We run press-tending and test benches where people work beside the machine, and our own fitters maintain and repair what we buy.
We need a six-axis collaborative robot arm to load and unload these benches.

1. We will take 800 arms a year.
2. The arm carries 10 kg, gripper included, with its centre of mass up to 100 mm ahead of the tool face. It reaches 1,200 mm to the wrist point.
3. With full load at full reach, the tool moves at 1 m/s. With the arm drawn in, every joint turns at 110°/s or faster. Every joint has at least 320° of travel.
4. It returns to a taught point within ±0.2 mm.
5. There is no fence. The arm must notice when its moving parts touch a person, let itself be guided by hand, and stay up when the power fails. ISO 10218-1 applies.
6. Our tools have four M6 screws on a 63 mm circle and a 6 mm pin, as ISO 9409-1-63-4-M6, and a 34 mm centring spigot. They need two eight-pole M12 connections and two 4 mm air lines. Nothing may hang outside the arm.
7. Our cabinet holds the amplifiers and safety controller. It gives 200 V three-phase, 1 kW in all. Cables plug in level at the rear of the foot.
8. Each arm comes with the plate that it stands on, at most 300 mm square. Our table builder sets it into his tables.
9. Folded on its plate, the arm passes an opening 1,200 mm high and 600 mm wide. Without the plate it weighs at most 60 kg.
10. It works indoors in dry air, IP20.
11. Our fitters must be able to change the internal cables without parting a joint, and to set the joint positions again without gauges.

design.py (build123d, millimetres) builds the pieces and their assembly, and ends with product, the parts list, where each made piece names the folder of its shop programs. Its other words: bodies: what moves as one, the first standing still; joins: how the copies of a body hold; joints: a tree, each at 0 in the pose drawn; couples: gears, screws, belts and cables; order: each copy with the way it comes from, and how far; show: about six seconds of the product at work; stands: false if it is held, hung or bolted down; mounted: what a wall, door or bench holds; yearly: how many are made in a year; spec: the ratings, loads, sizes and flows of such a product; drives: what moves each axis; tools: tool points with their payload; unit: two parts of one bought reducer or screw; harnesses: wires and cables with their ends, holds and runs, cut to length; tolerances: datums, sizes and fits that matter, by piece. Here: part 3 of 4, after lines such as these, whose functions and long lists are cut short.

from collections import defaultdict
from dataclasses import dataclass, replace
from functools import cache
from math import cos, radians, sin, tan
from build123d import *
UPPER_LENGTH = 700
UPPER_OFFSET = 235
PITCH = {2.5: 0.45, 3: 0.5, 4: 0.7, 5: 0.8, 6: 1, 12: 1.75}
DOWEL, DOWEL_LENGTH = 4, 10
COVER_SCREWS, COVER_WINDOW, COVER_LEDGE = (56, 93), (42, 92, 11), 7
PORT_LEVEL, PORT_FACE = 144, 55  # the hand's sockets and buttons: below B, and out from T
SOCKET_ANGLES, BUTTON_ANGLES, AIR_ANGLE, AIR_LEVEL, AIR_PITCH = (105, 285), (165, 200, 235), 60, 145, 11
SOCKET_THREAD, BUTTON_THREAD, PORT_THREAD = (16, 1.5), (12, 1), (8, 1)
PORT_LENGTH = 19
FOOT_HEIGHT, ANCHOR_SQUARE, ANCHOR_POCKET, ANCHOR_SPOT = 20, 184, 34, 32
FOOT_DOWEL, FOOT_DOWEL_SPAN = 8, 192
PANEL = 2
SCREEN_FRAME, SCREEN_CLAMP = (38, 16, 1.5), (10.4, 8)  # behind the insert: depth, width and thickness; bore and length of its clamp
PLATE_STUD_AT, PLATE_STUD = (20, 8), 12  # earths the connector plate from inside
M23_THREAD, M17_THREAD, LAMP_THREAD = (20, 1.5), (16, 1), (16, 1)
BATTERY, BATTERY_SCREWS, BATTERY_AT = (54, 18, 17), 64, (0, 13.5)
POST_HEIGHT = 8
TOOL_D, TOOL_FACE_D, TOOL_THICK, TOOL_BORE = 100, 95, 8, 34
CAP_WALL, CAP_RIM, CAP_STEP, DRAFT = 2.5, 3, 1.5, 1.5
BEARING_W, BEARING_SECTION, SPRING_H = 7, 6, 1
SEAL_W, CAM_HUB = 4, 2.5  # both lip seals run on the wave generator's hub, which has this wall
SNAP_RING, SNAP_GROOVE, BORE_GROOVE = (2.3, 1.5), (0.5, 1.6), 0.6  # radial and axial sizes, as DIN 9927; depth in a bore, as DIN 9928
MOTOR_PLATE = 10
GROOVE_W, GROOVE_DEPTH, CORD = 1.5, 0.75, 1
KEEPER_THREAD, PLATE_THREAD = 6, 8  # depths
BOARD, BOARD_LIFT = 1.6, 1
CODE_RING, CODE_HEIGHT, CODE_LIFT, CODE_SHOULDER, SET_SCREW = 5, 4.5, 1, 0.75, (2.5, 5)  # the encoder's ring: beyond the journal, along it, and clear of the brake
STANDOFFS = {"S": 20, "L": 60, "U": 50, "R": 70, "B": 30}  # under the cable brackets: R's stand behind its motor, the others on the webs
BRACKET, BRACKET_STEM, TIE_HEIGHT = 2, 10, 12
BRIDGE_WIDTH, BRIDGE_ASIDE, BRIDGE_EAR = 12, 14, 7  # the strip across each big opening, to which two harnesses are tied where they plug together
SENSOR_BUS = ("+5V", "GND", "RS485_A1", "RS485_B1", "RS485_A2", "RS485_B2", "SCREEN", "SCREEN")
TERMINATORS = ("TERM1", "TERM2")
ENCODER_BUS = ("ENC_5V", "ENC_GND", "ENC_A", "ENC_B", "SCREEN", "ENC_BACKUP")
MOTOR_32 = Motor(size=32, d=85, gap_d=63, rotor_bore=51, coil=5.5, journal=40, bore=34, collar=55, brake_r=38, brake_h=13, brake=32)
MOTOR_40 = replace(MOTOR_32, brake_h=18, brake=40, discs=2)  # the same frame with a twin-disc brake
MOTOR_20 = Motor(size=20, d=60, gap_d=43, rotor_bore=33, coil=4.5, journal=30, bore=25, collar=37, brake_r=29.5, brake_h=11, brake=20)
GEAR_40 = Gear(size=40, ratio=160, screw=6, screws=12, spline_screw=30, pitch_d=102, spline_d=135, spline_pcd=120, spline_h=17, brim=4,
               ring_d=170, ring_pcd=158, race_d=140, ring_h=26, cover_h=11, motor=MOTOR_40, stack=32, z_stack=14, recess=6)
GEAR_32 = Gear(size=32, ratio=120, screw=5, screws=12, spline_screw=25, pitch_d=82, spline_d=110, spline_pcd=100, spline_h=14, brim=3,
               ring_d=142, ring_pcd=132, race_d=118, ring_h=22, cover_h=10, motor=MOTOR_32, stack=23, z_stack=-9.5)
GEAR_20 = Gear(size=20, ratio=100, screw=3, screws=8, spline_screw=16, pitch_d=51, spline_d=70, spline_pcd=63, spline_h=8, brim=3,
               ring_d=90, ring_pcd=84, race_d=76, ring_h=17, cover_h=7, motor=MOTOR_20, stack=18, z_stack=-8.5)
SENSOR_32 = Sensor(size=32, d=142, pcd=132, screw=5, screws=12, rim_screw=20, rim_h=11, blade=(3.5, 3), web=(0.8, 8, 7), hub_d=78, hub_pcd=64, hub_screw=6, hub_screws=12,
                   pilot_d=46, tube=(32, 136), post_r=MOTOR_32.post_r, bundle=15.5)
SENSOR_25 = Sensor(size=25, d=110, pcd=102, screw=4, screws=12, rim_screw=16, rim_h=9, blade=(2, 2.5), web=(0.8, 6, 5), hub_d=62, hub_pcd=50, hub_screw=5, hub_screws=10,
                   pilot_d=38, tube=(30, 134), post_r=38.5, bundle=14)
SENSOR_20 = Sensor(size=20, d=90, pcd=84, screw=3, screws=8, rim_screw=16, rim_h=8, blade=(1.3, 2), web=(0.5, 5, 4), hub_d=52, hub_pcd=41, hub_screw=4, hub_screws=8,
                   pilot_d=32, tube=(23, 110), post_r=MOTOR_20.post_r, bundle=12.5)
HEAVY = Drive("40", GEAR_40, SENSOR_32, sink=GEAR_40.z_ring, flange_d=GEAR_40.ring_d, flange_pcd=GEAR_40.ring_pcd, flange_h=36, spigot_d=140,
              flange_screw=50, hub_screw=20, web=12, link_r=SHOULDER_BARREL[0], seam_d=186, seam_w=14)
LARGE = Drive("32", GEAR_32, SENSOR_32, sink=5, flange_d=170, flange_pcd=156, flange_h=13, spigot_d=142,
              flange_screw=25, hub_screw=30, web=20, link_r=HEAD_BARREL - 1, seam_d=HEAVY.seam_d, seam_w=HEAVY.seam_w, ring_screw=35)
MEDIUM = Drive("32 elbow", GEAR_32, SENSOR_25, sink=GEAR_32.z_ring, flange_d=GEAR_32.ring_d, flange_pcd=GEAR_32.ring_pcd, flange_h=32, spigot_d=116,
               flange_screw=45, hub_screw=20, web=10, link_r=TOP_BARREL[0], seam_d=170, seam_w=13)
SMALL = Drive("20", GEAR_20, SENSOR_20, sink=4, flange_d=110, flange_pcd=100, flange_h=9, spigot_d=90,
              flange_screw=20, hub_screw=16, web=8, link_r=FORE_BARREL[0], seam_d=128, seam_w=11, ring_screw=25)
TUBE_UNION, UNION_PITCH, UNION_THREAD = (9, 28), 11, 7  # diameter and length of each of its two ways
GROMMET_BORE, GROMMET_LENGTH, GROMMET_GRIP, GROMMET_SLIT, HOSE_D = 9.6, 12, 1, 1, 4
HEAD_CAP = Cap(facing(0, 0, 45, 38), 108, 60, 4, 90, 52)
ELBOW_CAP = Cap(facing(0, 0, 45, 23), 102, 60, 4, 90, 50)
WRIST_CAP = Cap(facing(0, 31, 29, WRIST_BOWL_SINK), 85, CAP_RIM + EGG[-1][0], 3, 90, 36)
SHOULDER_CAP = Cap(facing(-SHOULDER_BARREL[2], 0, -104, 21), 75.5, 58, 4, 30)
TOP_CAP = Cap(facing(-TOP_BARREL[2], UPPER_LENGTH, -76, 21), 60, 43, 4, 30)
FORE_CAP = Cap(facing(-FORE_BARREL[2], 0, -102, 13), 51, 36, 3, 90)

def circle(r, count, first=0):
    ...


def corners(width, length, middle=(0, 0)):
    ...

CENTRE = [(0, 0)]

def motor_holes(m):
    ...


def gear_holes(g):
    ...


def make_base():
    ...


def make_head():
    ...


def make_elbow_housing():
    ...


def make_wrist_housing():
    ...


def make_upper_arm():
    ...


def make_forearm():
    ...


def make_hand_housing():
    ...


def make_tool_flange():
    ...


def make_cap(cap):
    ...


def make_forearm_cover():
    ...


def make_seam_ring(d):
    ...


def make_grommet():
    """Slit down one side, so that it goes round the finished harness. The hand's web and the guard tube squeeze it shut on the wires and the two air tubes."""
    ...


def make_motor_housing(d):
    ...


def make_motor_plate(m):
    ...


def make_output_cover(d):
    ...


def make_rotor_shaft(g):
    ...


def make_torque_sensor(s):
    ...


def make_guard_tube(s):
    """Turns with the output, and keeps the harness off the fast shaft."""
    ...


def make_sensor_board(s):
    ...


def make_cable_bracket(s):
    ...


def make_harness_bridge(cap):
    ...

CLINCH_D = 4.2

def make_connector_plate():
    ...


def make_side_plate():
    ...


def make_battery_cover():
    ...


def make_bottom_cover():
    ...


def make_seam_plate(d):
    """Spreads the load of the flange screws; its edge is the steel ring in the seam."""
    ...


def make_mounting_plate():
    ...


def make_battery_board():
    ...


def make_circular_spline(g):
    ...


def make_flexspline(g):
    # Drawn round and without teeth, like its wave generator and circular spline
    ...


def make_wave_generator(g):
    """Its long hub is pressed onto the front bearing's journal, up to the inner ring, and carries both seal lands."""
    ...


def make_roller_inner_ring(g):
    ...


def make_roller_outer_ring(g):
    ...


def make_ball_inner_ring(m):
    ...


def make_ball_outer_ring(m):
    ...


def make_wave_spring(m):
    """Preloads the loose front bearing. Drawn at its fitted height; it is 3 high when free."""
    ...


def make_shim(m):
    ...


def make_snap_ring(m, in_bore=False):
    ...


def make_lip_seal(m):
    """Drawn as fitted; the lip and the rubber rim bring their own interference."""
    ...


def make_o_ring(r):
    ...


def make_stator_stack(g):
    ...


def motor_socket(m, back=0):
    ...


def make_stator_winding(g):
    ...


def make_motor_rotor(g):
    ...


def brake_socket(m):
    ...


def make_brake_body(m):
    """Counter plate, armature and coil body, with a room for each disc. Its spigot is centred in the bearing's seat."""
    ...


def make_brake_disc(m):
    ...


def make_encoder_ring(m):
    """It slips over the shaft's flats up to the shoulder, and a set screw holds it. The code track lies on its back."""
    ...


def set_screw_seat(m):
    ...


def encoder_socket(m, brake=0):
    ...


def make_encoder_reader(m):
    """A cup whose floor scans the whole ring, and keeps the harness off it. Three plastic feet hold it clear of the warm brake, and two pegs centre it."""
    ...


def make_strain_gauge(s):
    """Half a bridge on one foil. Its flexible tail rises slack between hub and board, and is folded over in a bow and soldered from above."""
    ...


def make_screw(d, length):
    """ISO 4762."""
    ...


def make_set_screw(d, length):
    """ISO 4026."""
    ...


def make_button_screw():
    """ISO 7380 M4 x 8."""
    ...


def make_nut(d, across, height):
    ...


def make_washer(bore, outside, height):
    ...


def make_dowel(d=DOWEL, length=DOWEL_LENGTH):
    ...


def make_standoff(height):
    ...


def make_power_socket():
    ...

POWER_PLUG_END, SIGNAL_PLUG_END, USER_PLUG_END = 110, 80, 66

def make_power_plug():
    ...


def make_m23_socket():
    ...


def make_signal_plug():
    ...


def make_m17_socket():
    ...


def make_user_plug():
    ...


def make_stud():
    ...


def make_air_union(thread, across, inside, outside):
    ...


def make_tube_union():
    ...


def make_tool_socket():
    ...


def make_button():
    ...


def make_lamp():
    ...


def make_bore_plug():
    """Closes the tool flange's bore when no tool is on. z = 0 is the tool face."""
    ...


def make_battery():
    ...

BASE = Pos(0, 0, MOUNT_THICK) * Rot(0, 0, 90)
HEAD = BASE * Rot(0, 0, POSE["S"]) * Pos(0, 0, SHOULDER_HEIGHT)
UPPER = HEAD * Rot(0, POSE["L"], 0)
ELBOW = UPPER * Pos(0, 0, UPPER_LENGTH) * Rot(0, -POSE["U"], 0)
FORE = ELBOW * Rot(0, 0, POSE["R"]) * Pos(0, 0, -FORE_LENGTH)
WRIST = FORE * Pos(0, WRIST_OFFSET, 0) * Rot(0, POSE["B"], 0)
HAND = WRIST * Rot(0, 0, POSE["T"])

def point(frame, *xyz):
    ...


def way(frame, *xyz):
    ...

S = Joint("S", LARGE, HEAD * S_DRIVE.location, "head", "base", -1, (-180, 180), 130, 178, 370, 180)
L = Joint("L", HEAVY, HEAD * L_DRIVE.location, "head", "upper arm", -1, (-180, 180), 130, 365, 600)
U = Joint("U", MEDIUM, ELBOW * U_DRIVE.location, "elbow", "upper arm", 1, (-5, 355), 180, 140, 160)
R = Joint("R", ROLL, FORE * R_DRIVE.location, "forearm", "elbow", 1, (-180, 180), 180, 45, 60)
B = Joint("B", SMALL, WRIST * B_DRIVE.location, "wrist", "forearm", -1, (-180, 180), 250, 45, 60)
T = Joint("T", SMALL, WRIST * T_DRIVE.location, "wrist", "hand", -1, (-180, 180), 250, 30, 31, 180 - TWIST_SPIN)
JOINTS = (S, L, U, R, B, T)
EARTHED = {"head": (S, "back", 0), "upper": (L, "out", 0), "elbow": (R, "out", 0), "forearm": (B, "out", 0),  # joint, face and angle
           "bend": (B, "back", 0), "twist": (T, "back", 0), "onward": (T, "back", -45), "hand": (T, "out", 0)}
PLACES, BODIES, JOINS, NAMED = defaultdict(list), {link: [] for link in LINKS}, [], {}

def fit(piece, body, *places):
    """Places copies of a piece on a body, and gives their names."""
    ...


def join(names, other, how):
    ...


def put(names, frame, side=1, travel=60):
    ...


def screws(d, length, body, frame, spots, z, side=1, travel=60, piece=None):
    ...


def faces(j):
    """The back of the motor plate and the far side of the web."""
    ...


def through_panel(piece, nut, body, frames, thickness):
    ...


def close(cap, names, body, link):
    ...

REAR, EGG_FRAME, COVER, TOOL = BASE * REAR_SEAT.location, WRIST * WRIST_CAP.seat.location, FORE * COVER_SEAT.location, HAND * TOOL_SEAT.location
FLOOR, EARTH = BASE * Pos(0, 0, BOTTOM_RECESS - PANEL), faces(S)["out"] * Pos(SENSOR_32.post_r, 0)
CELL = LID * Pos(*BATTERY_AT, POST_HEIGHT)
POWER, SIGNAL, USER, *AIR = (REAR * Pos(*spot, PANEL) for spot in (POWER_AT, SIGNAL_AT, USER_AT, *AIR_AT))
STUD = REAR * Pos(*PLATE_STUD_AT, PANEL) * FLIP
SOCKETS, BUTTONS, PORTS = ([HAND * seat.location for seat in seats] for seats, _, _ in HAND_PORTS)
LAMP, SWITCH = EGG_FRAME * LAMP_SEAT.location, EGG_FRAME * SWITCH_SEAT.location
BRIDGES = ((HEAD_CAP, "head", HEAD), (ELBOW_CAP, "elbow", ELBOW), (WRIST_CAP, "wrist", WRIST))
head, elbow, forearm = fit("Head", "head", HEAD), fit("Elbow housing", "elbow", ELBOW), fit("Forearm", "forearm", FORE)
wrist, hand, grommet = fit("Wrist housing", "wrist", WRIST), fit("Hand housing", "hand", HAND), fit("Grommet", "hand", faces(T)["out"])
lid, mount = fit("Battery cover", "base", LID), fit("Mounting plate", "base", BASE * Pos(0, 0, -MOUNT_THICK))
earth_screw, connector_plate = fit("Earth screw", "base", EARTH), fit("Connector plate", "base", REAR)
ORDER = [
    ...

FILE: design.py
    *(step for piece, cap, body, link in (("Head cap", HEAD_CAP, "head", HEAD), ("Shoulder cap", SHOULDER_CAP, "upper arm", UPPER), ("Upper arm cap", TOP_CAP, "upper arm", UPPER),
                                          ("Elbow cap", ELBOW_CAP, "elbow", ELBOW), ("Forearm cap", FORE_CAP, "forearm", FORE))
      for step in close(cap, fit(piece, body, link * cap.seat.location), body, link)),
    put(fit("Forearm cover", "forearm", COVER), COVER), screws(0, 0, "forearm", COVER, corners(*COVER_SCREWS), CAP_RIM, piece="Screw M3x8"),
    {"group": "wrist cap", "steps": [{"put": fit("Wrist cap", "wrist", EGG_FRAME)}, *through_panel("Lamp", "Lock nut M16", "wrist", [LAMP], CAP_WALL),
                                     *through_panel("Push button", "Lock nut M12", "wrist", [SWITCH], CAP_WALL)]},
    *close(WRIST_CAP, ["@wrist cap"], "wrist", WRIST),
    {"group": "mounting plate", "steps": [{"put": mount}, put(join(fit("Foot dowel", "base", *(BASE * Pos(*spot, -12) for spot in circle(FOOT_DOWEL_SPAN / 2, 2))), mount, "press"), BASE)]},
    put(["@mounting plate"], BASE, -1),  # it is the finished robot that is lowered onto its table
    *({"put": fit(piece, "base", BASE * Pos(x, y, z)), "path": [way(BASE, 0, 0, 90), way(BASE, 4 * x, 4 * y, 0)]}
      for x, y in corners(ANCHOR_SQUARE, ANCHOR_SQUARE) for piece, z in (("Anchor washer", FOOT_HEIGHT), ("Anchor screw", FOOT_HEIGHT + 2.5))),
    put(fit("Power plug", "base", POWER), REAR), put(fit("Signal plug", "base", SIGNAL), REAR), put(fit("User plug", "base", USER), REAR)]


# ---------------------------------------------------------------- wiring but for the three cables at the base
# All supplies, fuses and drivers are in the controller's cabinet. Its stop circuit ramps the motors down, then cuts the amplifiers and drops the brakes; the brakes alone stop the arm if the power fails.
#   200 V three-phase, one servo amplifier an axis: L 4.3 A, S and U 2.9 A, R, B and T 1.2 A; power socket, contacts 1 to 24.
#     The power cable has a braid over all, held all round by the hood's gland, and a foil round each brake pair. In the arm each phase is a single wire with a screen of its own.
#     The bared screens lie in the clamp of the socket's screen frame; at each plug a solder sleeve joins a motor's three screens to its earth wire, on the fourth contact
#   24 V 2.4 A, one brake output an axis, which drops to 12 V (2.4 W a brake) once the armature has pulled in: power socket, contacts 25 to 36
#   protective earth: the power socket's leading contact, which also earths its housing, to a welded star point in the base. From there each link has its own wire, the wrist two,
#     which pass through the motor plugs; the hand's starts at the wrist. No link lies more than 0.1 ohm from the socket
#   5 V 0.35 A, set to 5.3 V at the socket for the drop along the arm, and RS-485 for the six encoders in a chain: signal socket 1 to 4, through the battery board with its 3.6 V backup cell
#   5 V 0.25 A and two RS-485 lines for the six torque sensors in a chain: signal socket 5 to 10
#     All three lines are terminated in the cabinet and at T; their screens run through every plug to contact 19, and are earthed in the cabinet
#   24 V output for the lamp, inputs for the restart switch and the three teach buttons: signal socket 11 to 18
#   sixteen user wires, 24 V 1 A at most, from the smaller round socket to the hand's two sockets, and two air tubes
# Four harnesses plug together on the bridges under the big caps. Their plugs differ in size, and pass the guard tubes one behind the other.
# Each joint twists a stretch of loose, greased wires, none over 2 across, that runs along its axis and on in a free loop under the cap; it is tied with the joint at mid travel.
MOTOR_CABLE = {GEAR_40: ("AWG20", 2, 4.3), GEAR_32: ("AWG22", 1.8, 2.9), GEAR_20: ("AWG26", 1.5, 1.2)}  # core, diameter, amps
PAIR = {"kind": "1x2xAWG30 screened PTFE robot cable", "d": 2}
COLOURS = ("red", "black", "white", "green", "yellow", "blue", "grey", "brown")
# The plugs on the bridges: family, place beside and above the middle, and free length from the ties in head, elbow and wrist
PLUGS = {"arm_motors": ("Micro-Fit", -11, 17, (48, 48)), "wrist_motors": ("Micro-Fit", 11, 17, (48, 48)), "bus": ("DF11", -19, 8, (55, 55, 40)),
         "user": ("DF11", 20, 8, (55, 55, 41)), "controls": ("DF11", 0, 26, (55, 55, 42))}
CONTROL_COLUMNS = (9, 9, 3)  # with empty ways, so that it fits no other plug on its bridge
UNION_TAILS = (38, 37, 23)
TURNED_BACK = {"bus2a": 90}  # it leaves its tie on the far side
TWIST = {S: 440, L: 450, U: 450, R: 440, B: 420, T: 400}  # free lengths
# Free lengths to motor, brake, encoder and sensor plug, and of the sensor's own lead
TAILS = {S: (100, 100, 125, 80, 28), L: (110, 100, 140, 75, 70), U: (90, 95, 105, 60, 55), R: (135, 115, 115, 70, 75), B: (95, 90, 115, 62, 32), T: (110, 105, 135, 60, 50)}
EARTH_TAILS = (("head_a", 148), ("L", 135), ("elbow_a", 130), ("B", 100), ("wrist_a", 145), ("wrist_a", 110), ("wrist_b", 98), ("T", 65))
LOOPS = {S: (HEAD, (1, 0, -30), (8, 0, 15), (14, -8, 60), (42, -4, 80), (72, 16, 62), (78, 38, 36)),
         L: (HEAD, (-1, -20, 0), (-8, 10, 4), (-14, 26, 42), (-36, 10, 76), (-70, 12, 60), (-78, 37, 35)),
         U: (ELBOW, (-1, -12, 0), (-8, 12, 3), (-14, 18, 42), (-36, -2, 68), (-68, 2, 52), (-75, 26, 25)),
         R: (ELBOW, (1, 1, -55), (9, 6, -18), (18, 4, 28), (36, -4, 62), (66, 3, 50), (77, 24, 22)),
         B: (WRIST, (-1, -30, 0), (-7, 10, 3), (-14, 30, 40), (-30, 16, 70), (-56, 14, 58), (-58, 36, 32)),
         T: (WRIST, (1, 0, -15), (7, 0, 20), (4, 2, 66), (10, 34, 96), (40, 50, 78), (58, 48, 42))}
UPPER_WAY = ((0, -268, 30), (0, -262, 80), (0, -UPPER_OFFSET, UPPER_LENGTH / 2), (0, -250, UPPER_LENGTH - 70), (0, -248, UPPER_LENGTH - 25))
FORE_WAY = ((0, 0, 180), (-4, -4, 70), (-16, -32, 30), (-20, -56, 12), (-6, -59, -3))
SENSOR_PLUGS = {S: ((-47, 0, 14), (0, 0, 1)), L: ((-44, 0, 60), (0, 0, 1)), U: ((-34, 0, 50), (0, 0, 1)),  # over the web, and the way to the harness
                R: ((-8, 44, 32), (0, 0, 1)), B: ((-29, 0, 26), (0, 0, 1)), T: ((-12, -26, 18), (1, 0, 0))}
HARNESSES, HOME, TAKEN = [], {}, defaultdict(int)


def harness(name, after):
    HARNESSES.append({"name": name, "after": after, "ends": {}, "holds": {}, "runs": [], "wires": [], "cables": []})
    return HARNESSES[-1]


def end(loom, name, by, frame, at, out=(0, 0, -1), row=(1, 0, 0), pins=(), **more):
    HOME[name], loom["ends"][name] = loom, {"by": by, "at": point(frame, *at), "out": way(frame, *out), "row": way(frame, *row), **more}
    if pins:
        loom["ends"][name]["pins"] = {str(k): point(frame, at[0] + x, at[1] + y, at[2]) for k, (x, y) in (pins.items() if isinstance(pins, dict) else enumerate(pins, 1))}


def board_end(loom, name, board, ref):
    HOME[name], loom["ends"][name] = loom, {"board": board, "ref": ref}


def plug_pair(first, second, by, body, frame, at, out, row):
    """Each half is a harness and its end's name; out is the way to the first."""
    for (loom, name), (other, mate), side in ((first, second, 1), (second, first, -1)):
        end(loom, name, by, frame, at, [side * v for v in out], row, body=body, mates=f"{other['name']}.{mate}")


def hold(loom, name, frame, at, along=(0, 0, 1), **by):
    HOME[name], loom["holds"][name] = loom, {**by, "at": point(frame, *at), "along": way(frame, *along)}


def run(start, length, stop, frame=None, *through, **more):
    HOME[stop]["runs"].append({"via": [start, length, *(point(frame, *p) for p in through), stop], **more})


def connect(nets, start, stop, size, colours, amps=0.02, plug="controls"):
    """Wires, or the cores of one cable, from an end's pins to another's, through the next free pins of a plug pair on each bridge between."""
    first, last = (HARNESSES.index(HOME[name]) for name, *_ in (start, stop))
    for k in range(first, last + 1):
        free = range(TAKEN[k, plug] + 1, TAKEN[k, plug] + len(nets) + 1)
        (a, *a_pins), (b, *b_pins) = start, stop if k == last else (f"{plug}{k + 1}a", *free)
        cores = [[net, str(i), str(j), colour, amps] for net, i, j, colour in zip(nets, a_pins, b_pins, colours)]
        if isinstance(size, dict):
            HARNESSES[k]["cables"].append({**size, "from": a, "to": b, "cores": cores})
        else:
            HARNESSES[k]["wires"] += [[net, f"{a}.{i}", f"{b}.{j}", f"{size} PTFE flex 600 V {colour}", amps] for net, i, j, colour, _ in cores]
        TAKEN[k, plug] += len(nets) * (k < last)
        start = (f"{plug}{k + 1}b", *free)


def branch(tie, length, stop, cap, link, side):
    """From a tie on a bridge, down past one of the bridge's edges to an end below."""
    seat, target, half = link * cap.seat.location, HOME[stop]["ends"][stop], ARRIVES[cap] * (1 if tie.endswith("a") else -1)
    run(tie, length, stop, Pos(), point(seat, half * (cap.ties - 24), BRIDGE_ASIDE + 20 * side, 0), Vector(target["at"]) + Vector(target["out"]) * 28)


TRUNKS = base_loom, upper_loom, fore_loom, hand_loom = [harness(*words) for words in (("Base", "@connector plate"), ("Upper arm", "@elbow bridge"), ("Forearm", "@wrist bridge"), ("Hand", NAMED["hand", "earth"][0]))]
ARRIVES = {HEAD_CAP: 1, ELBOW_CAP: -1, WRIST_CAP: -1}  # the end of each bridge at which the harness from the base's side is tied
for k, (cap, body, link) in enumerate(BRIDGES):
    for loom, half, side in ((TRUNKS[k], "a", ARRIVES[cap]), (TRUNKS[k + 1], "b", -ARRIVES[cap])):
        hold(loom, f"{body}_{half}", link * cap.seat.location, (side * cap.ties, BRIDGE_ASIDE, PANEL + (8.5, 7.5, 6.5)[k]), (1, 0, 0), tie=f"{body.capitalize()} bridge-1")
for j, loom, tie in ((S, base_loom, "head_a"), (L, upper_loom, "head_b"), (U, upper_loom, "elbow_a"), (R, fore_loom, "elbow_b"), (B, fore_loom, "wrist_a"), (T, hand_loom, "wrist_b")):
    if j is T:
        hold(loom, j.name, faces(j)["out"], (0, 0, 2.5 - GROMMET_LENGTH), by=grommet[0], after=grommet[0])
    else:
        hold(loom, j.name, faces(j)["back" if j is R else "out"], (0, 0, STANDOFFS[j.name] + TIE_HEIGHT), tie=NAMED[j, "bracket"][0])
    run(j.name, TWIST[j], tie, *LOOPS[j])
run("L", 760, "U", UPPER, *UPPER_WAY, cover="braid")
run("R", 303, "B", FORE, *FORE_WAY, cover="braid")

# Motors, brakes and encoders
for j, tie, k, side in ((S, "head_a", 0, 1), (L, "head_a", 0, -1), (U, "elbow_a", 1, -1), (R, "R", None, 0), (B, "wrist_a", 2, -1), (T, "wrist_a", 2, 1)):
    m = j.drive.gear.motor
    units = (("motor", "Motor winding", "Micro-Fit 2x2", motor_socket(m), (1, 0, 0)), ("brake", "Brake body", "JST PH 2", brake_socket(m), (1, 0, 0)),
             ("encoder", "Encoder reader", "JST SH 12", encoder_socket(m, m.z_brake), (0, 1, 0)))
    for (name, piece, by, at, row), length in zip(units, TAILS[j]):
        end(HOME[tie], f"{j.name}_{name}", by, j.back, at, row=row, on=NAMED[j, piece][0], keyed="length of the branch, and a sleeve with the axis letter")
        if j is R:
            run(tie, length, f"R_{name}", j.back, (at[0] / 2, at[1] / 2, -MOTOR_PLATE - STANDOFFS["R"] - TIE_HEIGHT - 18))
        else:
            branch(tie, length, f"{j.name}_{name}", *BRIDGES[k][::2], side)

# Each sensor gets a short lead on the bench, which passes the window in the web and is plugged where a hand reaches it.
for j in JOINTS:
    lead, web, (at, out), tie = harness(f"{j.name} sensor lead", NAMED[j, "Sensor board"][0]), faces(j)["out"], SENSOR_PLUGS[j], "elbow_a" if j is R else j.name
    board_end(lead, f"{j.name}_board", NAMED[j, "Sensor board"][0], "J1")
    plug_pair((HOME[tie], f"{j.name}_sensor"), (lead, f"{j.name}_lead"), "DF11 2x4", j.output, web, at, out, (0, 1, 0))
    run(f"{j.name}_board", TAILS[j][4], f"{j.name}_lead", web, (-j.drive.sensor.plug_r, 0, 2), cover="twisted")
    connect(SENSOR_BUS, (f"{j.name}_board", *range(1, 9)), (f"{j.name}_lead", *range(1, 9)), "AWG28", COLOURS, 0.04)
    if j is T:  # two more wires switch in the terminators of the last board
        connect([f"{terminator}>{line}" for terminator, line in zip(TERMINATORS, SENSOR_BUS[2::2])], ("T_board", 9, 10), ("T_lead", 3, 5), "AWG28", COLOURS[2::2])
    if j is R:
        branch(tie, TAILS[j][3], "R_sensor", ELBOW_CAP, ELBOW, 1)
    else:
        run(tie, TAILS[j][3], f"{j.name}_sensor", web, (8, -12, 17) if j is T else (at[0] / 2, 0, STANDOFFS[j.name] + TIE_HEIGHT + 18))

# The base's sockets are wired on the bench, in their plate. The power contacts are crimped and latch in their insert
end(base_loom, "power", "spring", POWER, (0, 0, -8), pins={**{k + 1: (5.3 * (k // 4 - 4.5), 5.3 * (k % 4 - 1.5)) for k in range(36)}, "PE": (34, 0)}, on="Power socket-1")
end(base_loom, "signal", "solder", SIGNAL, (0, 0, -12), pins=circle(6.5, 12) + circle(3.2, 6) + CENTRE, on="M23 socket-1")
end(base_loom, "user", "solder", USER, (0, 0, -12), pins=circle(5, 11) + circle(2.4, 5), on="M17 socket-1")
hold(base_loom, "screens", POWER, (0, 0, -SCREEN_FRAME[0] - SCREEN_CLAMP[1] / 2), by="Power socket-1")
end(base_loom, "plate_earth", "ring M4", STUD, (0, 0, PANEL), (-1, 0, 0), (0, 0, 1), on="Earth stud-1")
end(base_loom, "base_earth", "ring M4", EARTH, (0, 0, 0), (0, 1, 0), (0, 0, 1), on="Earth screw-1")
HOME["star"], base_loom["ends"]["star"] = base_loom, {"by": "splice", "at": point(BASE, 0, 50, 24), "along": way(BASE, 0, 1, 0)}
board_end(base_loom, "bus_in", "Battery board-1", "J1")
board_end(base_loom, "bus_out", "Battery board-1", "J2")
for length, stop, *through in ((90, "screens", (-30, 0, 26)), (145, "signal", (-28, -14, 32)), (135, "user", (-28, 0, 36)), (145, "plate_earth", (-28, -4, 34), (-85, 5, 58)),
                               (130, "base_earth", (22, -12, 40), (46, -26, 70)), (70, "star"), (148, "bus_in", (-5, -35, 22)), (148, "bus_out", (20, -35, 22))):
    run("S", length, stop, BASE, *through)
run("screens", 34, "power")
for start, stop in ((("power", "PE"), "star"), (("star", 1), "plate_earth"), (("star", 1), "base_earth")):
    connect(["PE"], start, (stop, 1), "1.5 mm2", ["green-yellow"], 0)
for (name, (j, side, angle)), (tie, length) in zip(EARTHED.items(), EARTH_TAILS):
    lug, r = f"{name}_earth", (j.drive.sensor if side == "out" else j.drive.gear.motor).post_r
    end(HOME[tie], lug, "ring M3", faces(j)[side] * Rot(0, 0, angle), (r, 0, 0), (0, 1, 0) if side == "out" else (0.6, -0.8, 0), (0, 0, 1), on=NAMED[name, "earth"][0])
    if tie == j.name:
        run(tie, length, lug, faces(j)[side], *(((14, 20, 12),) if j is T else ((r / 2, 10, STANDOFFS[j.name] + TIE_HEIGHT + 16), (r, 18, 14))))
    else:
        branch(tie, length, lug, *next((cap, link) for cap, body, link in BRIDGES if tie.startswith(body)), -1 if j is B else 1)
    if name != "onward":
        connect(["PE"], ("onward_earth" if name == "hand" else "star", 1), (lug, 1), "AWG18", ["green-yellow"], 0, "wrist_motors" if tie == "wrist_a" else "arm_motors")

# The hand's plugs pass the guard tube before the grommet goes in, and are plugged after it, through the opening for the tool flange.
for k, frame in enumerate(BUTTONS, 1):
    end(hand_loom, f"button{k}", "JST PH 2", frame, (0, 0, -13), on=f"Push button-{k}", keyed="colour of the wire")
    run("T", 55, f"button{k}")
    connect(["TEACH_24V"], ("signal", 15) if k == 1 else (f"button{k - 1}", 1), (f"button{k}", 1), "AWG28", ["red"])
    connect([f"TEACH_{k}"], ("signal", 15 + k), (f"button{k}", 2), "AWG28", [COLOURS[k + 1]])
for k in (1, 2):
    lead, beside, pins = harness(f"Tool socket lead {k}", f"Tool socket-{k}"), HAND * Rot(0, 0, SOCKET_ANGLES[k - 1] - 60) * Pos(0, 0, -PORT_LEVEL), range(8 * k - 7, 8 * k + 1)
    end(lead, f"socket{k}", "lead", SOCKETS[k - 1], (0, 0, -9), pins=circle(2.75, 7) + CENTRE, on=f"Tool socket-{k}")
    plug_pair((hand_loom, f"tool{k}"), (lead, f"tool{k}_lead"), f"DF11 2x{4 + k}", "hand", beside, (25, 0, -10), (0, -1, 0), (1, 0, 0))
    run(f"socket{k}", 42, f"tool{k}_lead")
    run("T", 60, f"tool{k}", beside, (6, -14, -4))
    for start, stop in ((("user", *pins), f"tool{k}"), ((f"tool{k}_lead", *range(1, 9)), f"socket{k}")):
        connect([f"USER_{pin}" for pin in pins], start, (stop, *range(1, 9)), ("0.2 mm2", "0.3 mm2")[k - 1], COLOURS, 0.5 * k, "user")
    end(base_loom, f"air{k}_0b", "fitting", AIR[k - 1], (0, 0, -14), on=f"Air union-{k}")
    end(hand_loom, f"air{k}_4a", "fitting", PORTS[k - 1], (0, 0, -PORT_LENGTH), on=f"Air port-{k}")
    run("S", 145, f"air{k}_0b", BASE, (-25, 10 * k, 34))
    run("T", (48, 53)[k - 1], f"air{k}_4a")
    for n, loom in enumerate(TRUNKS):
        loom["cables"].append({"kind": f"{('red', 'blue')[k - 1]} PU hose", "d": HOSE_D, "from": f"air{k}_{n}b", "to": f"air{k}_{n + 1}a"})
for start, *_, stop in (lead["via"] for lead in hand_loom["runs"]):
    if start == "T" and stop in hand_loom["ends"]:
        hand_loom["ends"][stop]["after"] = grommet[0]

# The wrist cap unplugs.
cap_loom, CAP_NETS = harness("Wrist cap lead", "Lock nut M12-3"), ("LAMP", "LAMP_0V", "RESTART_24V", "RESTART")
plug_pair((fore_loom, "cap"), (cap_loom, "cap_lead"), "DF11 2x2", "wrist", EGG_FRAME, (-18, 0, 40), (0, 0, -1), (1, 0, 0))
end(cap_loom, "lamp", "lead", LAMP, (0, 0, -18), pitch=5, on="Lamp-1")
end(cap_loom, "restart", "JST PH 2", SWITCH, (0, 0, -13), on="Push button-4")
run("wrist_a", 110, "cap", EGG_FRAME, (-22, 36, 22), (-34, 22, 36), (-26, 0, 24))
run("cap_lead", 60, "lamp")
run("cap_lead", 60, "restart", EGG_FRAME, (-12, 12, 54))
connect(CAP_NETS, ("signal", 11, 12, 13, 14), ("cap", 1, 2, 3, 4), "AWG28", COLOURS)
connect(CAP_NETS[:2], ("cap_lead", 1, 2), ("lamp", 1, 2), "AWG28", COLOURS)
connect(CAP_NETS[2:], ("cap_lead", 3, 4), ("restart", 1, 2), "AWG28", COLOURS[2:])

DATA = ("white", "green", "clear")
connect(("CTL_5V", ENCODER_BUS[1]), ("signal", 1, 2), ("bus_in", 1, 2), "AWG28", COLOURS, 0.33)
connect(ENCODER_BUS[2:5], ("signal", 3, 4, 19), ("bus_in", 3, 4, 5), PAIR, DATA)
for k, j in enumerate(JOINTS):
    size, d, amps = MOTOR_CABLE[j.drive.gear]
    phase = {"kind": f"1x{size} screened PTFE robot cable 600 V", "d": d}
    for pin, (net, colour) in enumerate(zip([*(f"{j.name}_PHASE_{letter}" for letter in "UVW"), "PE"], ("red", "white", "black", "green-yellow")), 1):
        connect([net], ("power", 4 * k + pin), (f"{j.name}_motor", pin), size if net == "PE" else phase, [colour], amps * (net != "PE"), "wrist_motors" if j in (B, T) else "arm_motors")
    connect((f"{j.name}_BRAKE", f"{j.name}_BRAKE_0V"), ("power", 25 + 2 * k, 26 + 2 * k), (f"{j.name}_brake", 1, 2), "AWG26", COLOURS[4:], 0.4)
    before = JOINTS[k - 1].name
    for pins, size, colours, amps in (((1, 2), "AWG28", COLOURS, 0.055 * (6 - k)), ((3, 4, 5), PAIR, DATA, 0.02), ((6,), "AWG28", ["blue"], 0.02)):
        source = (f"{before}_encoder", *(pin + len(ENCODER_BUS) for pin in pins)) if k else ("bus_out", *pins)
        connect([ENCODER_BUS[pin - 1] for pin in pins], source, (f"{j.name}_encoder", *pins), size, colours, round(amps, 2), "bus")
    for pins, size, colours, amps in (((1, 2), "AWG28", COLOURS, 0.04 * (6 - k)), ((3, 4, 7), PAIR, DATA, 0.02), ((5, 6, 8), PAIR, DATA, 0.02)):
        source = (f"{before}_sensor", *pins) if k else ("signal", pins[0] + 4, pins[1] + 4, 19)  # the wire that comes and the one that goes share a crimp
        connect([SENSOR_BUS[pin - 1] for pin in pins], source, (f"{j.name}_sensor", *pins), size, colours, round(amps, 2), "bus")

for k, (cap, body, link) in enumerate(BRIDGES):
    for plug, (family, aside, height, lengths) in PLUGS.items():
        if TAKEN[k, plug]:
            columns = CONTROL_COLUMNS[k] if plug == "controls" else (TAKEN[k, plug] + 1) // 2
            plug_pair((TRUNKS[k], f"{plug}{k + 1}a"), (TRUNKS[k + 1], f"{plug}{k + 1}b"), f"{family} 2x{columns}", body, link * cap.seat.location,
                      (0, BRIDGE_ASIDE + (-aside if cap is ELBOW_CAP else aside), height), (ARRIVES[cap], 0, 0), (0, 1, 0))
            for half in "ab":
                run(f"{body}_{half}", TURNED_BACK.get(f"{plug}{k + 1}{half}", lengths[k]), f"{plug}{k + 1}{half}")
    for n in (1, 2):
        for loom, half, side in ((TRUNKS[k], "a", ARRIVES[cap]), (TRUNKS[k + 1], "b", -ARRIVES[cap])):
            end(loom, f"air{n}_{k + 1}{half}", "fitting", PLACES["Tube union"][k], (side * TUBE_UNION[1] / 2, (1.5 - n) * UNION_PITCH, TUBE_UNION[0] / 2), (side, 0, 0), (0, 1, 0), on=f"Tube union-{k + 1}")
            run(f"{body}_{half}", UNION_TAILS[k], f"air{n}_{k + 1}{half}")


def controller_cable(name, cut, socket, plug, by, frame, length, kind, d, amps, aside=0):
    """It leaves its plug level, and sinks to the floor on its way to the cabinet."""
    floor = d / 2 + 1 - point(frame, 0, 0, 0)[2]
    return {"name": name, "runs": [["plug", cut, "cabinet"]], "cables": [{"kind": kind, "d": d, "from": "plug", "to": "cabinet", "amps": amps}],
            "ends": {"plug": {"on": socket, "drawn": plug, "by": by, "at": point(frame, 0, 0, length), "out": way(frame, 0, 0, 1)},
                     "cabinet": {"by": "open", "at": point(frame, aside, floor, 340), "out": way(frame, 0, 0, -1)}}}


HARNESSES += [
    {"name": "Battery lead", "after": "Encoder battery-1", "runs": [["cell", 50, "board"]],
     "ends": {"cell": {"on": "Encoder battery-1", "by": "lead", "at": point(CELL, BATTERY[0] / 2 - 5, 0, BATTERY[2]), "out": way(CELL, 0, 0, 1), "row": way(CELL, 1, 0, 0), "pitch": 2},
              "board": {"board": "Battery board-1", "ref": "BT1"}},
     "wires": [["CELL", "cell.1", "board.1", "AWG26 red", 0.01], ["ENC_GND", "cell.2", "board.2", "AWG26 black", 0.01]]},
    controller_cable("Power cable", 240, "Power socket-1", "Power plug-1", "heavy-duty 40", POWER, POWER_PLUG_END, "37x0.75 screened black cable", 19, MOTOR_CABLE[GEAR_40][2]),
    controller_cable("Signal cable", 290, "M23 socket-1", "Signal plug-1", "M23 19", SIGNAL, SIGNAL_PLUG_END, "9x2x0.25 screened black cable", 10, 0.4),
    controller_cable("User cable", 300, "M17 socket-1", "User plug-1", "M17 17", USER, USER_PLUG_END, "16x0.34 black cable", 10, 1, 16)]


def copies(piece, shape):
    return [place * shape for place in PLACES[piece]]


if __name__ == "__main__":
    assembly = Compound(children=[
        *copies("Base", make_base()),  # Base
        *copies("Head", make_head()),  # Head
        *copies("Upper arm", make_upper_arm()),  # Upper arm
        *copies("Elbow housing", make_elbow_housing()),  # Elbow housing
        *copies("Forearm", make_forearm()),  # Forearm
        *copies("Wrist housing", make_wrist_housing()),  # Wrist housing
        *copies("Hand housing", make_hand_housing()),  # Hand housing
        *copies("Tool flange", make_tool_flange()),  # Tool flange
        *copies("Head cap", make_cap(HEAD_CAP)),  # Head cap
        *copies("Shoulder cap", make_cap(SHOULDER_CAP)),  # Shoulder cap
        *copies("Upper arm cap", make_cap(TOP_CAP)),  # Upper arm cap
        *copies("Elbow cap", make_cap(ELBOW_CAP)),  # Elbow cap
        *copies("Forearm cap", make_cap(FORE_CAP)),  # Forearm cap
        *copies("Wrist cap", make_cap(WRIST_CAP)),  # Wrist cap
        *copies("Forearm cover", make_forearm_cover()),  # Forearm cover
        *copies("Connector plate", make_connector_plate()),  # Connector plate
        *copies("Side plate", make_side_plate()),  # Side plate
        *copies("Battery cover", make_battery_cover()),  # Battery cover
        *copies("Bottom cover", make_bottom_cover()),  # Bottom cover
        *copies("Battery board", make_battery_board()),  # Battery board
        *copies("Grommet", make_grommet()),  # Grommet
        *copies("Mounting plate", make_mounting_plate()),  # Mounting plate
        *copies("Head bridge", make_harness_bridge(HEAD_CAP)),  # Head bridge
        *copies("Elbow bridge", make_harness_bridge(ELBOW_CAP)),  # Elbow bridge
        *copies("Wrist bridge", make_harness_bridge(WRIST_CAP)),  # Wrist bridge
        *copies("Seam plate 40", make_seam_plate(HEAVY)),  # Seam plate 40
        *copies("Motor housing 40", make_motor_housing(HEAVY)),  # Motor housing 40
        *copies("Output cover 40", make_output_cover(HEAVY)),  # Output cover 40
        *copies("Seam plate 32", make_seam_plate(LARGE)),  # Seam plate 32
        *copies("Motor housing 32", make_motor_housing(LARGE)),  # Motor housing 32
        *copies("Output cover 32", make_output_cover(LARGE)),  # Output cover 32
        *copies("Seam plate 32 elbow", make_seam_plate(MEDIUM)),  # Seam plate 32 elbow
        *copies("Motor housing 32 elbow", make_motor_housing(MEDIUM)),  # Motor housing 32 elbow
        *copies("Output cover 32 elbow", make_output_cover(MEDIUM)),  # Output cover 32 elbow
        *copies("Seam plate 20", make_seam_plate(SMALL)),  # Seam plate 20
        *copies("Motor housing 20", make_motor_housing(SMALL)),  # Motor housing 20
        *copies("Output cover 20", make_output_cover(SMALL)),  # Output cover 20
        *copies("Seam ring 32", make_seam_ring(LARGE)),  # Seam ring 32
        *copies("Torque sensor 32", make_torque_sensor(SENSOR_32)),  # Torque sensor 32
        *copies("Guard tube 32", make_guard_tube(SENSOR_32)),  # Guard tube 32
        *copies("Sensor board 32", make_sensor_board(SENSOR_32)),  # Sensor board 32
        *copies("Strain gauge 32", make_strain_gauge(SENSOR_32)),  # Strain gauge 32
        *copies("Cable bracket 32", make_cable_bracket(SENSOR_32)),  # Cable bracket 32
        *copies("Seam ring 25", make_seam_ring(MEDIUM)),  # Seam ring 25
        *copies("Torque sensor 25", make_torque_sensor(SENSOR_25)),  # Torque sensor 25
        *copies("Guard tube 25", make_guard_tube(SENSOR_25)),  # Guard tube 25
        *copies("Sensor board 25", make_sensor_board(SENSOR_25)),  # Sensor board 25
        *copies("Strain gauge 25", make_strain_gauge(SENSOR_25)),  # Strain gauge 25
        *copies("Cable bracket 25", make_cable_bracket(SENSOR_25)),  # Cable bracket 25
        *copies("Seam ring 20", make_seam_ring(SMALL)),  # Seam ring 20
        *copies("Torque sensor 20", make_torque_sensor(SENSOR_20)),  # Torque sensor 20
        *copies("Guard tube 20", make_guard_tube(SENSOR_20)),  # Guard tube 20
        *copies("Sensor board 20", make_sensor_board(SENSOR_20)),  # Sensor board 20
        *copies("Strain gauge 20", make_strain_gauge(SENSOR_20)),  # Strain gauge 20
        *copies("Cable bracket 20", make_cable_bracket(SENSOR_20)),  # Cable bracket 20
        *copies("Rotor shaft 40", make_rotor_shaft(GEAR_40)),  # Rotor shaft 40
        *copies("Circular spline 40", make_circular_spline(GEAR_40)),  # Circular spline 40
        *copies("Flexspline 40", make_flexspline(GEAR_40)),  # Flexspline 40
        *copies("Wave generator 40", make_wave_generator(GEAR_40)),  # Wave generator 40
        *copies("Crossed roller bearing inner ring 40", make_roller_inner_ring(GEAR_40)),  # Crossed roller bearing inner ring 40
        *copies("Crossed roller bearing outer ring 40", make_roller_outer_ring(GEAR_40)),  # Crossed roller bearing outer ring 40
        *copies("Motor stator 40", make_stator_stack(GEAR_40)),  # Motor stator 40
        *copies("Motor winding 40", make_stator_winding(GEAR_40)),  # Motor winding 40
        *copies("Motor rotor 40", make_motor_rotor(GEAR_40)),  # Motor rotor 40
        *copies("Spline O-ring 40", make_o_ring(GEAR_40.brim_groove)),  # Spline O-ring 40
        *copies("Cover O-ring 40", make_o_ring(GEAR_40.spline_groove)),  # Cover O-ring 40
        *copies("Brake body 40", make_brake_body(MOTOR_40)),  # Brake body 40
        *copies("Brake disc 40", make_brake_disc(MOTOR_40)),  # Brake disc 40
        *copies("Rotor shaft 32", make_rotor_shaft(GEAR_32)),  # Rotor shaft 32
        *copies("Circular spline 32", make_circular_spline(GEAR_32)),  # Circular spline 32
        *copies("Flexspline 32", make_flexspline(GEAR_32)),  # Flexspline 32
        *copies("Wave generator 32", make_wave_generator(GEAR_32)),  # Wave generator 32
        *copies("Crossed roller bearing inner ring 32", make_roller_inner_ring(GEAR_32)),  # Crossed roller bearing inner ring 32
        *copies("Crossed roller bearing outer ring 32", make_roller_outer_ring(GEAR_32)),  # Crossed roller bearing outer ring 32
        *copies("Motor stator 32", make_stator_stack(GEAR_32)),  # Motor stator 32
        *copies("Motor winding 32", make_stator_winding(GEAR_32)),  # Motor winding 32
        *copies("Motor rotor 32", make_motor_rotor(GEAR_32)),  # Motor rotor 32
        *copies("Spline O-ring 32", make_o_ring(GEAR_32.brim_groove)),  # Spline O-ring 32
        *copies("Cover O-ring 32", make_o_ring(GEAR_32.spline_groove)),  # Cover O-ring 32
        *copies("Rotor shaft 20", make_rotor_shaft(GEAR_20)),  # Rotor shaft 20
        *copies("Circular spline 20", make_circular_spline(GEAR_20)),  # Circular spline 20
        *copies("Flexspline 20", make_flexspline(GEAR_20)),  # Flexspline 20
        *copies("Wave generator 20", make_wave_generator(GEAR_20)),  # Wave generator 20
        *copies("Crossed roller bearing inner ring 20", make_roller_inner_ring(GEAR_20)),  # Crossed roller bearing inner ring 20
        *copies("Crossed roller bearing outer ring 20", make_roller_outer_ring(GEAR_20)),  # Crossed roller bearing outer ring 20
        *copies("Motor stator 20", make_stator_stack(GEAR_20)),  # Motor stator 20
        *copies("Motor winding 20", make_stator_winding(GEAR_20)),  # Motor winding 20
        *copies("Motor rotor 20", make_motor_rotor(GEAR_20)),  # Motor rotor 20
        *copies("Spline O-ring 20", make_o_ring(GEAR_20.brim_groove)),  # Spline O-ring 20
        *copies("Cover O-ring 20", make_o_ring(GEAR_20.spline_groove)),  # Cover O-ring 20
        *copies("Motor plate 32", make_motor_plate(MOTOR_32)),  # Motor plate 32
        *copies("Ball bearing inner ring 32", make_ball_inner_ring(MOTOR_32)),  # Ball bearing inner ring 32
        *copies("Ball bearing outer ring 32", make_ball_outer_ring(MOTOR_32)),  # Ball bearing outer ring 32
        *copies("Wave spring 32", make_wave_spring(MOTOR_32)),  # Wave spring 32
        *copies("Snap ring 32", make_snap_ring(MOTOR_32)),  # Snap ring 32
        *copies("Bore snap ring 32", make_snap_ring(MOTOR_32, in_bore=True)),  # Bore snap ring 32
        *copies("Bearing shim 32", make_shim(MOTOR_32)),  # Bearing shim 32
        *copies("Brake body 32", make_brake_body(MOTOR_32)),  # Brake body 32
        *copies("Brake disc 32", make_brake_disc(MOTOR_32)),  # Brake disc 32
        *copies("Encoder ring 32", make_encoder_ring(MOTOR_32)),  # Encoder ring 32
        *copies("Encoder reader 32", make_encoder_reader(MOTOR_32)),  # Encoder reader 32
        *copies("Input seal 32", make_lip_seal(MOTOR_32)),  # Input seal 32
        *copies("Output seal 32", make_lip_seal(MOTOR_32)),  # Output seal 32
        *copies("Motor plate 20", make_motor_plate(MOTOR_20)),  # Motor plate 20
        *copies("Ball bearing inner ring 20", make_ball_inner_ring(MOTOR_20)),  # Ball bearing inner ring 20
        *copies("Ball bearing outer ring 20", make_ball_outer_ring(MOTOR_20)),  # Ball bearing outer ring 20
        *copies("Wave spring 20", make_wave_spring(MOTOR_20)),  # Wave spring 20
        *copies("Snap ring 20", make_snap_ring(MOTOR_20)),  # Snap ring 20
        *copies("Bore snap ring 20", make_snap_ring(MOTOR_20, in_bore=True)),  # Bore snap ring 20
        *copies("Bearing shim 20", make_shim(MOTOR_20)),  # Bearing shim 20
        *copies("Brake body 20", make_brake_body(MOTOR_20)),  # Brake body 20
        *copies("Brake disc 20", make_brake_disc(MOTOR_20)),  # Brake disc 20
        *copies("Encoder ring 20", make_encoder_ring(MOTOR_20)),  # Encoder ring 20
        *copies("Encoder reader 20", make_encoder_reader(MOTOR_20)),  # Encoder reader 20
        *copies("Input seal 20", make_lip_seal(MOTOR_20)),  # Input seal 20
        *copies("Output seal 20", make_lip_seal(MOTOR_20)),  # Output seal 20
        *copies("Screw M2.5x10, thread lock", make_screw(2.5, 10)),  # Screw M2.5x10, thread lock
        *copies("Screw M3x8, thread lock", make_screw(3, 8)),  # Screw M3x8, thread lock
        *copies("Screw M3x12, thread lock", make_screw(3, 12)),  # Screw M3x12, thread lock
        *copies("Screw M3x16, thread lock", make_screw(3, 16)),  # Screw M3x16, thread lock
        *copies("Screw M3x20, thread lock", make_screw(3, 20)),  # Screw M3x20, thread lock
        *copies("Screw M3x25, thread lock", make_screw(3, 25)),  # Screw M3x25, thread lock
        *copies("Screw M4x10, thread lock", make_screw(4, 10)),  # Screw M4x10, thread lock
        *copies("Screw M4x16, thread lock", make_screw(4, 16)),  # Screw M4x16, thread lock
        *copies("Screw M4x20, thread lock", make_screw(4, 20)),  # Screw M4x20, thread lock
        *copies("Screw M5x20, thread lock", make_screw(5, 20)),  # Screw M5x20, thread lock
        *copies("Screw M5x25, thread lock", make_screw(5, 25)),  # Screw M5x25, thread lock
        *copies("Screw M5x35, thread lock", make_screw(5, 35)),  # Screw M5x35, thread lock
        *copies("Screw M5x45, thread lock", make_screw(5, 45)),  # Screw M5x45, thread lock
        *copies("Screw M6x20, thread lock", make_screw(6, 20)),  # Screw M6x20, thread lock
        *copies("Screw M6x30, thread lock", make_screw(6, 30)),  # Screw M6x30, thread lock
        *copies("Screw M6x50, thread lock", make_screw(6, 50)),  # Screw M6x50, thread lock
        *copies("Screw M3x8", make_screw(3, 8)),  # Screw M3x8
        *copies("Screw M4x10", make_screw(4, 10)),  # Screw M4x10
        *copies("Set screw, thread lock", make_set_screw(*SET_SCREW)),  # Set screw, thread lock
        *copies("Button screw M4x8", make_button_screw()),  # Button screw M4x8
        *copies("Earth screw", make_screw(4, 10)),  # Earth screw
        *copies("Earth stud", make_stud()),  # Earth stud
        *copies("Earth nut", make_nut(4, 7, 3.2)),  # Earth nut
        *copies("Bonding screw", make_screw(3, 6)),  # Bonding screw
        *copies("Anchor screw", make_screw(12, 40)),  # Anchor screw
        *copies("Anchor washer", make_washer(13, 24, 2.5)),  # Anchor washer
        *copies("Nut M4", make_nut(4, 7, 3.2)),  # Nut M4
        *copies("Dowel", make_dowel()),  # Dowel
        *copies("Foot dowel", make_dowel(FOOT_DOWEL, 20)),  # Foot dowel
        *copies("Clinch standoff", make_washer(3, CLINCH_D, POST_HEIGHT)),  # Clinch standoff
        *copies("Standoff M3x20", make_standoff(20)),  # Standoff M3x20
        *copies("Standoff M3x30", make_standoff(30)),  # Standoff M3x30
        *copies("Standoff M3x50", make_standoff(50)),  # Standoff M3x50
        *copies("Standoff M3x60", make_standoff(60)),  # Standoff M3x60
        *copies("Standoff M3x70", make_standoff(70)),  # Standoff M3x70
        *copies("Board spacer", make_washer(2.7, 5, BOARD_LIFT)),  # Board spacer
        *copies("Encoder battery", make_battery()),  # Encoder battery
        *copies("Power socket", make_power_socket()),  # Power socket
        *copies("Power plug", make_power_plug()),  # Power plug
        *copies("M23 socket", make_m23_socket()),  # M23 socket
        *copies("Signal plug", make_signal_plug()),  # Signal plug
        *copies("M17 socket", make_m17_socket()),  # M17 socket
        *copies("User plug", make_user_plug()),  # User plug
        *copies("Air union", make_air_union(BUTTON_THREAD[0], 14, 14, 12)),  # Air union
        *copies("Air port", make_air_union(PORT_THREAD[0], 9, PORT_LENGTH, 5)),  # Air port
        *copies("Tube union", make_tube_union()),  # Tube union
        *copies("Tool socket", make_tool_socket()),  # Tool socket
        *copies("Push button", make_button()),  # Push button
        *copies("Lamp", make_lamp()),  # Lamp
        *copies("Bore plug", make_bore_plug()),  # Bore plug
        *copies("Lock nut M12", make_nut(BUTTON_THREAD[0], 14, 3)),  # Lock nut M12
        *copies("Lock nut M16", make_nut(LAMP_THREAD[0], 19, 3)),  # Lock nut M16
        *copies("Lock nut M20", make_nut(M23_THREAD[0], 24, 3)),  # Lock nut M20
    ])


# ---------------------------------------------------------------- the list of pieces
def thread(d, z0, z1, spots=CENTRE, male=False, pitch=None):
    return [{"male": male, "d": d, "pitch": pitch or PITCH[d], "from": [x, y, z0], "to": [x, y, z1]} for x, y in spots]


def made(names, material, finish):
    return {name: {"folder": name.lower().replace(" ", "_"), "material": material, "finish": finish} for name in names}


def bought(name, material, finish, grams, **more):
    return {"bought": name, "material": material, "finish": finish, "grams": grams, **more}


def panel_thread(size, depth, male=True):
    return thread(size[0], 0, -depth if male else depth, male=male, pitch=size[1])


def sized(size, pieces):
    return {f"{name} {size}": piece for name, piece in pieces.items()}


def gear_pieces(g, gear_torques, motor_torque, grams):
    gear = f"strain wave reducer, high-torque hat type {g.size}, {g.ratio} to 1, {gear_torques[0]} N m at 2000 rpm, repeated peak {gear_torques[1]} N m, hollow wave generator with an H5 bore"
    rollers = f"bolted crossed roller bearing {g.pitch_d + 3} x {g.ring_d} x {g.ring_h}, with centring seats, preloaded and sealed"
    motor = f"frameless servo motor {g.motor.d} x {g.stack}, bore {g.motor.rotor_bore}, {motor_torque} N m, 200 V"
    spline, flexspline, cam, inner, outer, stator, winding, rotor = grams
    return made([f"Rotor shaft {g.size}"], "alloy steel 42CrMo4", "steel") | sized(g.size, {
        "Circular spline": bought(gear, "ductile iron", "grey steel", spline),
        "Flexspline": bought(gear, "alloy steel", "bright steel", flexspline),
        "Wave generator": bought(gear, "bearing steel", "bright steel", cam),
        "Crossed roller bearing inner ring": bought(rollers, "bearing steel", "ground steel", inner, threads=thread(g.screw, g.z_spline, g.z_spline - 2 * g.screw, gear_holes(g)["spline"])),
        "Crossed roller bearing outer ring": bought(rollers, "bearing steel", "ground steel", outer, threads=thread(3, g.brim, g.brim + KEEPER_THREAD, gear_holes(g)["keepers"])),
        "Motor stator": bought(motor, "laminated silicon steel", "steel", stator),
        "Motor winding": bought(motor, "copper, potted", "copper", winding),
        "Motor rotor": bought(motor, "steel ring with neodymium magnets", "nickel", rotor),
        "Spline O-ring": {"bought": f"ORING {2 * g.brim_groove - CORD:g}x{CORD}"},
        "Cover O-ring": {"bought": f"ORING {2 * g.spline_groove - CORD:g}x{CORD}"}})


def brake_pieces(m, torque, body_grams, disc_grams):
    brake = f"spring-applied hollow shaft brake {torque} N m, 24 V, bore {m.journal}" + ", twin disc" * (m.discs > 1)
    return sized(m.brake, {
        "Brake body": bought(brake, "mild steel S235", "zinc steel", body_grams, threads=thread(2.5, m.z_brake, m.z_brake + 6, motor_holes(m)["reader"])),
        "Brake disc": bought(brake, "steel disc with linings", "black linings", disc_grams)})

def motor_pieces(m):
    balls = f"thin section ball bearing {m.journal} x {2 * m.seat_r:g} x {BEARING_W}, sealed"
    encoder = f"inductive kit encoder, code ring and reader, bore {m.journal - 2 * CODE_SHOULDER}, absolute 19 bit, multiturn with battery alarm, switchable bus terminator"
    tip, top = ([*set_screw_seat(m).offset(z).origin] for z in (0, CODE_RING + 1))
    seal = bought(f"rotary shaft seal {2 * m.hub_r:g} x {2 * m.seat_r:g} x {SEAL_W}, FKM", "rubber FKM", "brown rubber", 3)
    return made([f"Motor plate {m.size}"], "aluminium 6061-T6", "aluminium") | sized(m.size, {
        "Ball bearing inner ring": bought(balls, "bearing steel", "ground steel", round(0.38 * m.journal)),
        "Ball bearing outer ring": bought(balls, "bearing steel", "ground steel", round(0.45 * m.journal)),
        "Wave spring": bought(f"wave spring washer for a {2 * m.seat_r:g} bearing bore, free height 3", "spring steel", "blackened steel", 1),
        "Snap ring": bought(f"shaft circlip without lugs DIN 9927, {m.journal} x {SNAP_RING[1]}", "spring steel", "blackened steel", round(0.085 * m.journal, 1), flexible=True),
        "Bore snap ring": bought(f"bore circlip without lugs DIN 9928, {2 * m.seat_r:g} x {SNAP_RING[1]}", "spring steel", "blackened steel", round(0.16 * m.seat_r, 1), flexible=True),
        "Bearing shim": bought(f"shim ring for a {2 * m.seat_r:g} bearing bore, picked from 0.1 to 0.5 thick", "spring steel", "bright steel", 0.7),
        "Encoder ring": bought(encoder, "stainless steel", "green code track on steel", round(0.7 * m.journal),
                               threads=[{"male": False, "d": SET_SCREW[0], "pitch": PITCH[SET_SCREW[0]], "from": top, "to": tip}]),
        "Encoder reader": bought(encoder, "glass epoxy, potted in PPS-GF40", "green plastic", 8),
        "Input seal": seal, "Output seal": seal})


DRIVE_NAMES, SENSOR_SIZES = [d.name for d in (HEAVY, LARGE, MEDIUM, SMALL)], [s.size for s in (SENSOR_32, SENSOR_25, SENSOR_20)]
POWER_CONNECTOR = "heavy-duty EMC connector set, size 16 B: bulkhead socket with screen frame, latching hood with screen gland, 40 contacts and a leading earth contact, 250 V 10 A"
PIECES = {
    **made(["Base", "Head", "Upper arm", "Elbow housing", "Forearm", "Wrist housing", "Hand housing"], "aluminium A356", "#f2f1f4 paint"),
    **made(["Head cap", "Shoulder cap", "Upper arm cap", "Elbow cap", "Forearm cap", "Forearm cover", "Wrist cap"], "PC-ABS", "#f2f1f4 plastic"),
    **made(["Connector plate", "Side plate", "Battery cover"], "steel DC01", "#38352f paint"),
    **made(["Bottom cover"], "steel DC01", "zinc steel"),
    **made(["Tool flange"], "aluminium 7075-T6", "anodised aluminium"),
    **made(["Mounting plate"], "aluminium 6061-T6", "#34373c paint"),
    **made(["Battery board"], "FR4", "green"),
    **made(["Grommet"], "rubber NBR", "black rubber"),
    **made(["Head bridge", "Elbow bridge", "Wrist bridge", *(f"Cable bracket {size}" for size in SENSOR_SIZES)], "steel DC01", "zinc steel"),
    **made([f"{piece} {name}" for name in DRIVE_NAMES for piece in ("Motor housing", "Output cover")], "aluminium 6061-T6", "aluminium"),
    **made([f"Seam plate {name}" for name in DRIVE_NAMES], "stainless steel 304", "stainless steel"),
    **made([f"Seam ring {size}" for size in SENSOR_SIZES], "PC-ABS", "#1c3578 plastic"),
    **made([f"Torque sensor {size}" for size in SENSOR_SIZES], "alloy steel 42CrMo4", "nickel"),
    **made([f"Guard tube {size}" for size in SENSOR_SIZES], "phenolic laminate", "brown plastic"),
    **made([f"Sensor board {size}" for size in SENSOR_SIZES], "FR4", "green"),
    **gear_pieces(GEAR_40, (382, 841), 3.6, (690, 340, 775, 1130, 1290, 395, 200, 245)),
    **gear_pieces(GEAR_32, (178, 459), 2.4, (385, 190, 430, 760, 720, 285, 165, 185)),
    **gear_pieces(GEAR_20, (52, 107), 0.9, (98, 80, 90, 255, 210, 112, 66, 87)),
    **motor_pieces(MOTOR_32),
    **motor_pieces(MOTOR_20),
    **brake_pieces(MOTOR_40, 5, 310, 17),
    **brake_pieces(MOTOR_32, 3.2, 240, 17),
    **brake_pieces(MOTOR_20, 0.9, 120, 9),
    **{piece: {"bought": "ISO4762 " + piece.split()[1].rstrip(",")} for piece in PLACES if piece.startswith("Screw")},
    **{f"Screw {size}": {"bought": f"ISO4762 {size}", "finish": "stainless steel"} for size in ("M3x8", "M4x10")},
    "Set screw, thread lock": {"bought": f"ISO4026 M{SET_SCREW[0]}x{SET_SCREW[1]}"},
    "Button screw M4x8": {"bought": "ISO7380 M4x8", "finish": "stainless steel"},
    "Anchor screw": {"bought": "ISO4762 M12x40", "finish": "blackened steel"},
    "Earth screw": {"bought": "ISO4762 M4x10"},
    "Earth stud": {"bought": f"STUD M4x{PLATE_STUD}"},
    "Earth nut": {"bought": "ISO4032 M4"},
    "Bonding screw": {"bought": "ISO4762 M3x6"},
    "Anchor washer": {"bought": "ISO7089 M12"},
    "Nut M4": {"bought": "ISO4032 M4"},
    "Dowel": {"bought": f"ISO2338 {DOWEL}x{DOWEL_LENGTH}"},
    "Foot dowel": {"bought": f"ISO2338 {FOOT_DOWEL}x20"},
    "Clinch standoff": {"bought": f"STANDOFF M3x{POST_HEIGHT}"},
    **{f"Standoff M3x{h}": bought(f"brass spacer bolt M3, {h} long, stud 6, thread 7 deep", "brass", "brass", round(0.21 * h, 1),
                                  threads=thread(3, 0, -6, male=True) + thread(3, h, h - 7)) for h in STANDOFFS.values()},
    "Board spacer": bought(f"spacer sleeve 2.7 x 5 x {BOARD_LIFT}", "aluminium", "aluminium", 0.1),
    **{f"Strain gauge {size}": bought("foil strain gauge for steel, half shear bridge, 1 kilohm, with a flexible tail that is cut to length", "constantan and copper on polyimide", "copper", 0.1, flexible=True)
       for size in SENSOR_SIZES},
    "Encoder battery": bought("lithium backup cell ER14505, 3.6 V, in a case with lugs and leads", "ABS", "black plastic", 26),
    "Power socket": bought(POWER_CONNECTOR, "aluminium die casting", "#3c424e paint", 210),
    "Power plug": bought(POWER_CONNECTOR, "aluminium die casting", "#3c424e paint", 290),
    "M23 socket": bought("M23 panel socket, 19 contacts", "brass", "nickel", 45, threads=panel_thread(M23_THREAD, 12) + thread(23, 22, 10, male=True, pitch=1)),
    "Signal plug": bought("M23 cable plug, 19 contacts", "brass", "nickel", 105, threads=thread(23, 12, 22, pitch=1)),
    "M17 socket": bought("M17 panel socket, 17 contacts", "brass", "nickel", 26, threads=panel_thread(M17_THREAD, 12) + thread(17, 22, 10, male=True, pitch=1)),
    "User plug": bought("M17 cable plug, 17 contacts", "brass", "nickel", 55, threads=thread(17, 12, 22, pitch=1)),
    "Air union": bought("bulkhead push-in union for 4 mm tube, M12 x 1", "brass", "nickel", 12, threads=panel_thread(BUTTON_THREAD, 14)),
    "Air port": bought("screw-in push-in union for 4 mm tube, M8 x 1", "brass", "nickel", 8, threads=panel_thread(PORT_THREAD, PORT_LENGTH)),
    "Tube union": bought("twin push-in union for 4 mm tube, with M3 insert", "PBT", "grey plastic", 7, threads=thread(3, 0, UNION_THREAD)),
    "Tool socket": bought("M12 panel socket with leads, 8 contacts, M16 x 1.5", "brass", "nickel", 18, threads=panel_thread(SOCKET_THREAD, 9)),
    "Push button": bought("sealed push button 12 mm with plug-in socket, 24 V 0.1 A", "stainless steel", "dark grey steel", 7, threads=panel_thread(BUTTON_THREAD, 13)),
    "Lamp": bought("dome signal lamp 30 mm with leads, green LED, 24 V 0.5 W", "PC", "#35e0b0 plastic", 14, threads=panel_thread(LAMP_THREAD, 18)),
    "Bore plug": bought(f"push-in plug for a {TOOL_BORE} mm bore", "LDPE", "black plastic", 3),
    **{f"Lock nut M{size[0]}": bought(f"panel nut M{size[0]} x {size[1]}", "brass", "nickel", round(size[0] ** 2 / 110, 1), threads=panel_thread(size, 3, False)) for size in (BUTTON_THREAD, LAMP_THREAD, M23_THREAD)}}


def hinge(j, name, on, moves):
    return {"name": name, "type": "hinge", "on": on, "moves": moves, "at": point(j.seat, 0, 0, j.drive.gear.brim + j.drive.gear.ring_h / 2), "axis": way(j.frame, 0, 0, j.sense)}


def fits(*seats, faces=()):
    """Each seat is its diameter, its height, its band and, where it must run true, the zone of its axis; each face its radius, its height and how closely it is placed."""
    rounds = [{"at": [0, 0, z], "d": d, "size": band, **({"position": zone[0]} if zone else {})} for d, z, band, *zone in seats]
    return {"general": "ISO 2768-mK", "features": rounds + [{"at": [0, -r, z], "place": band} for r, z, band in faces]}
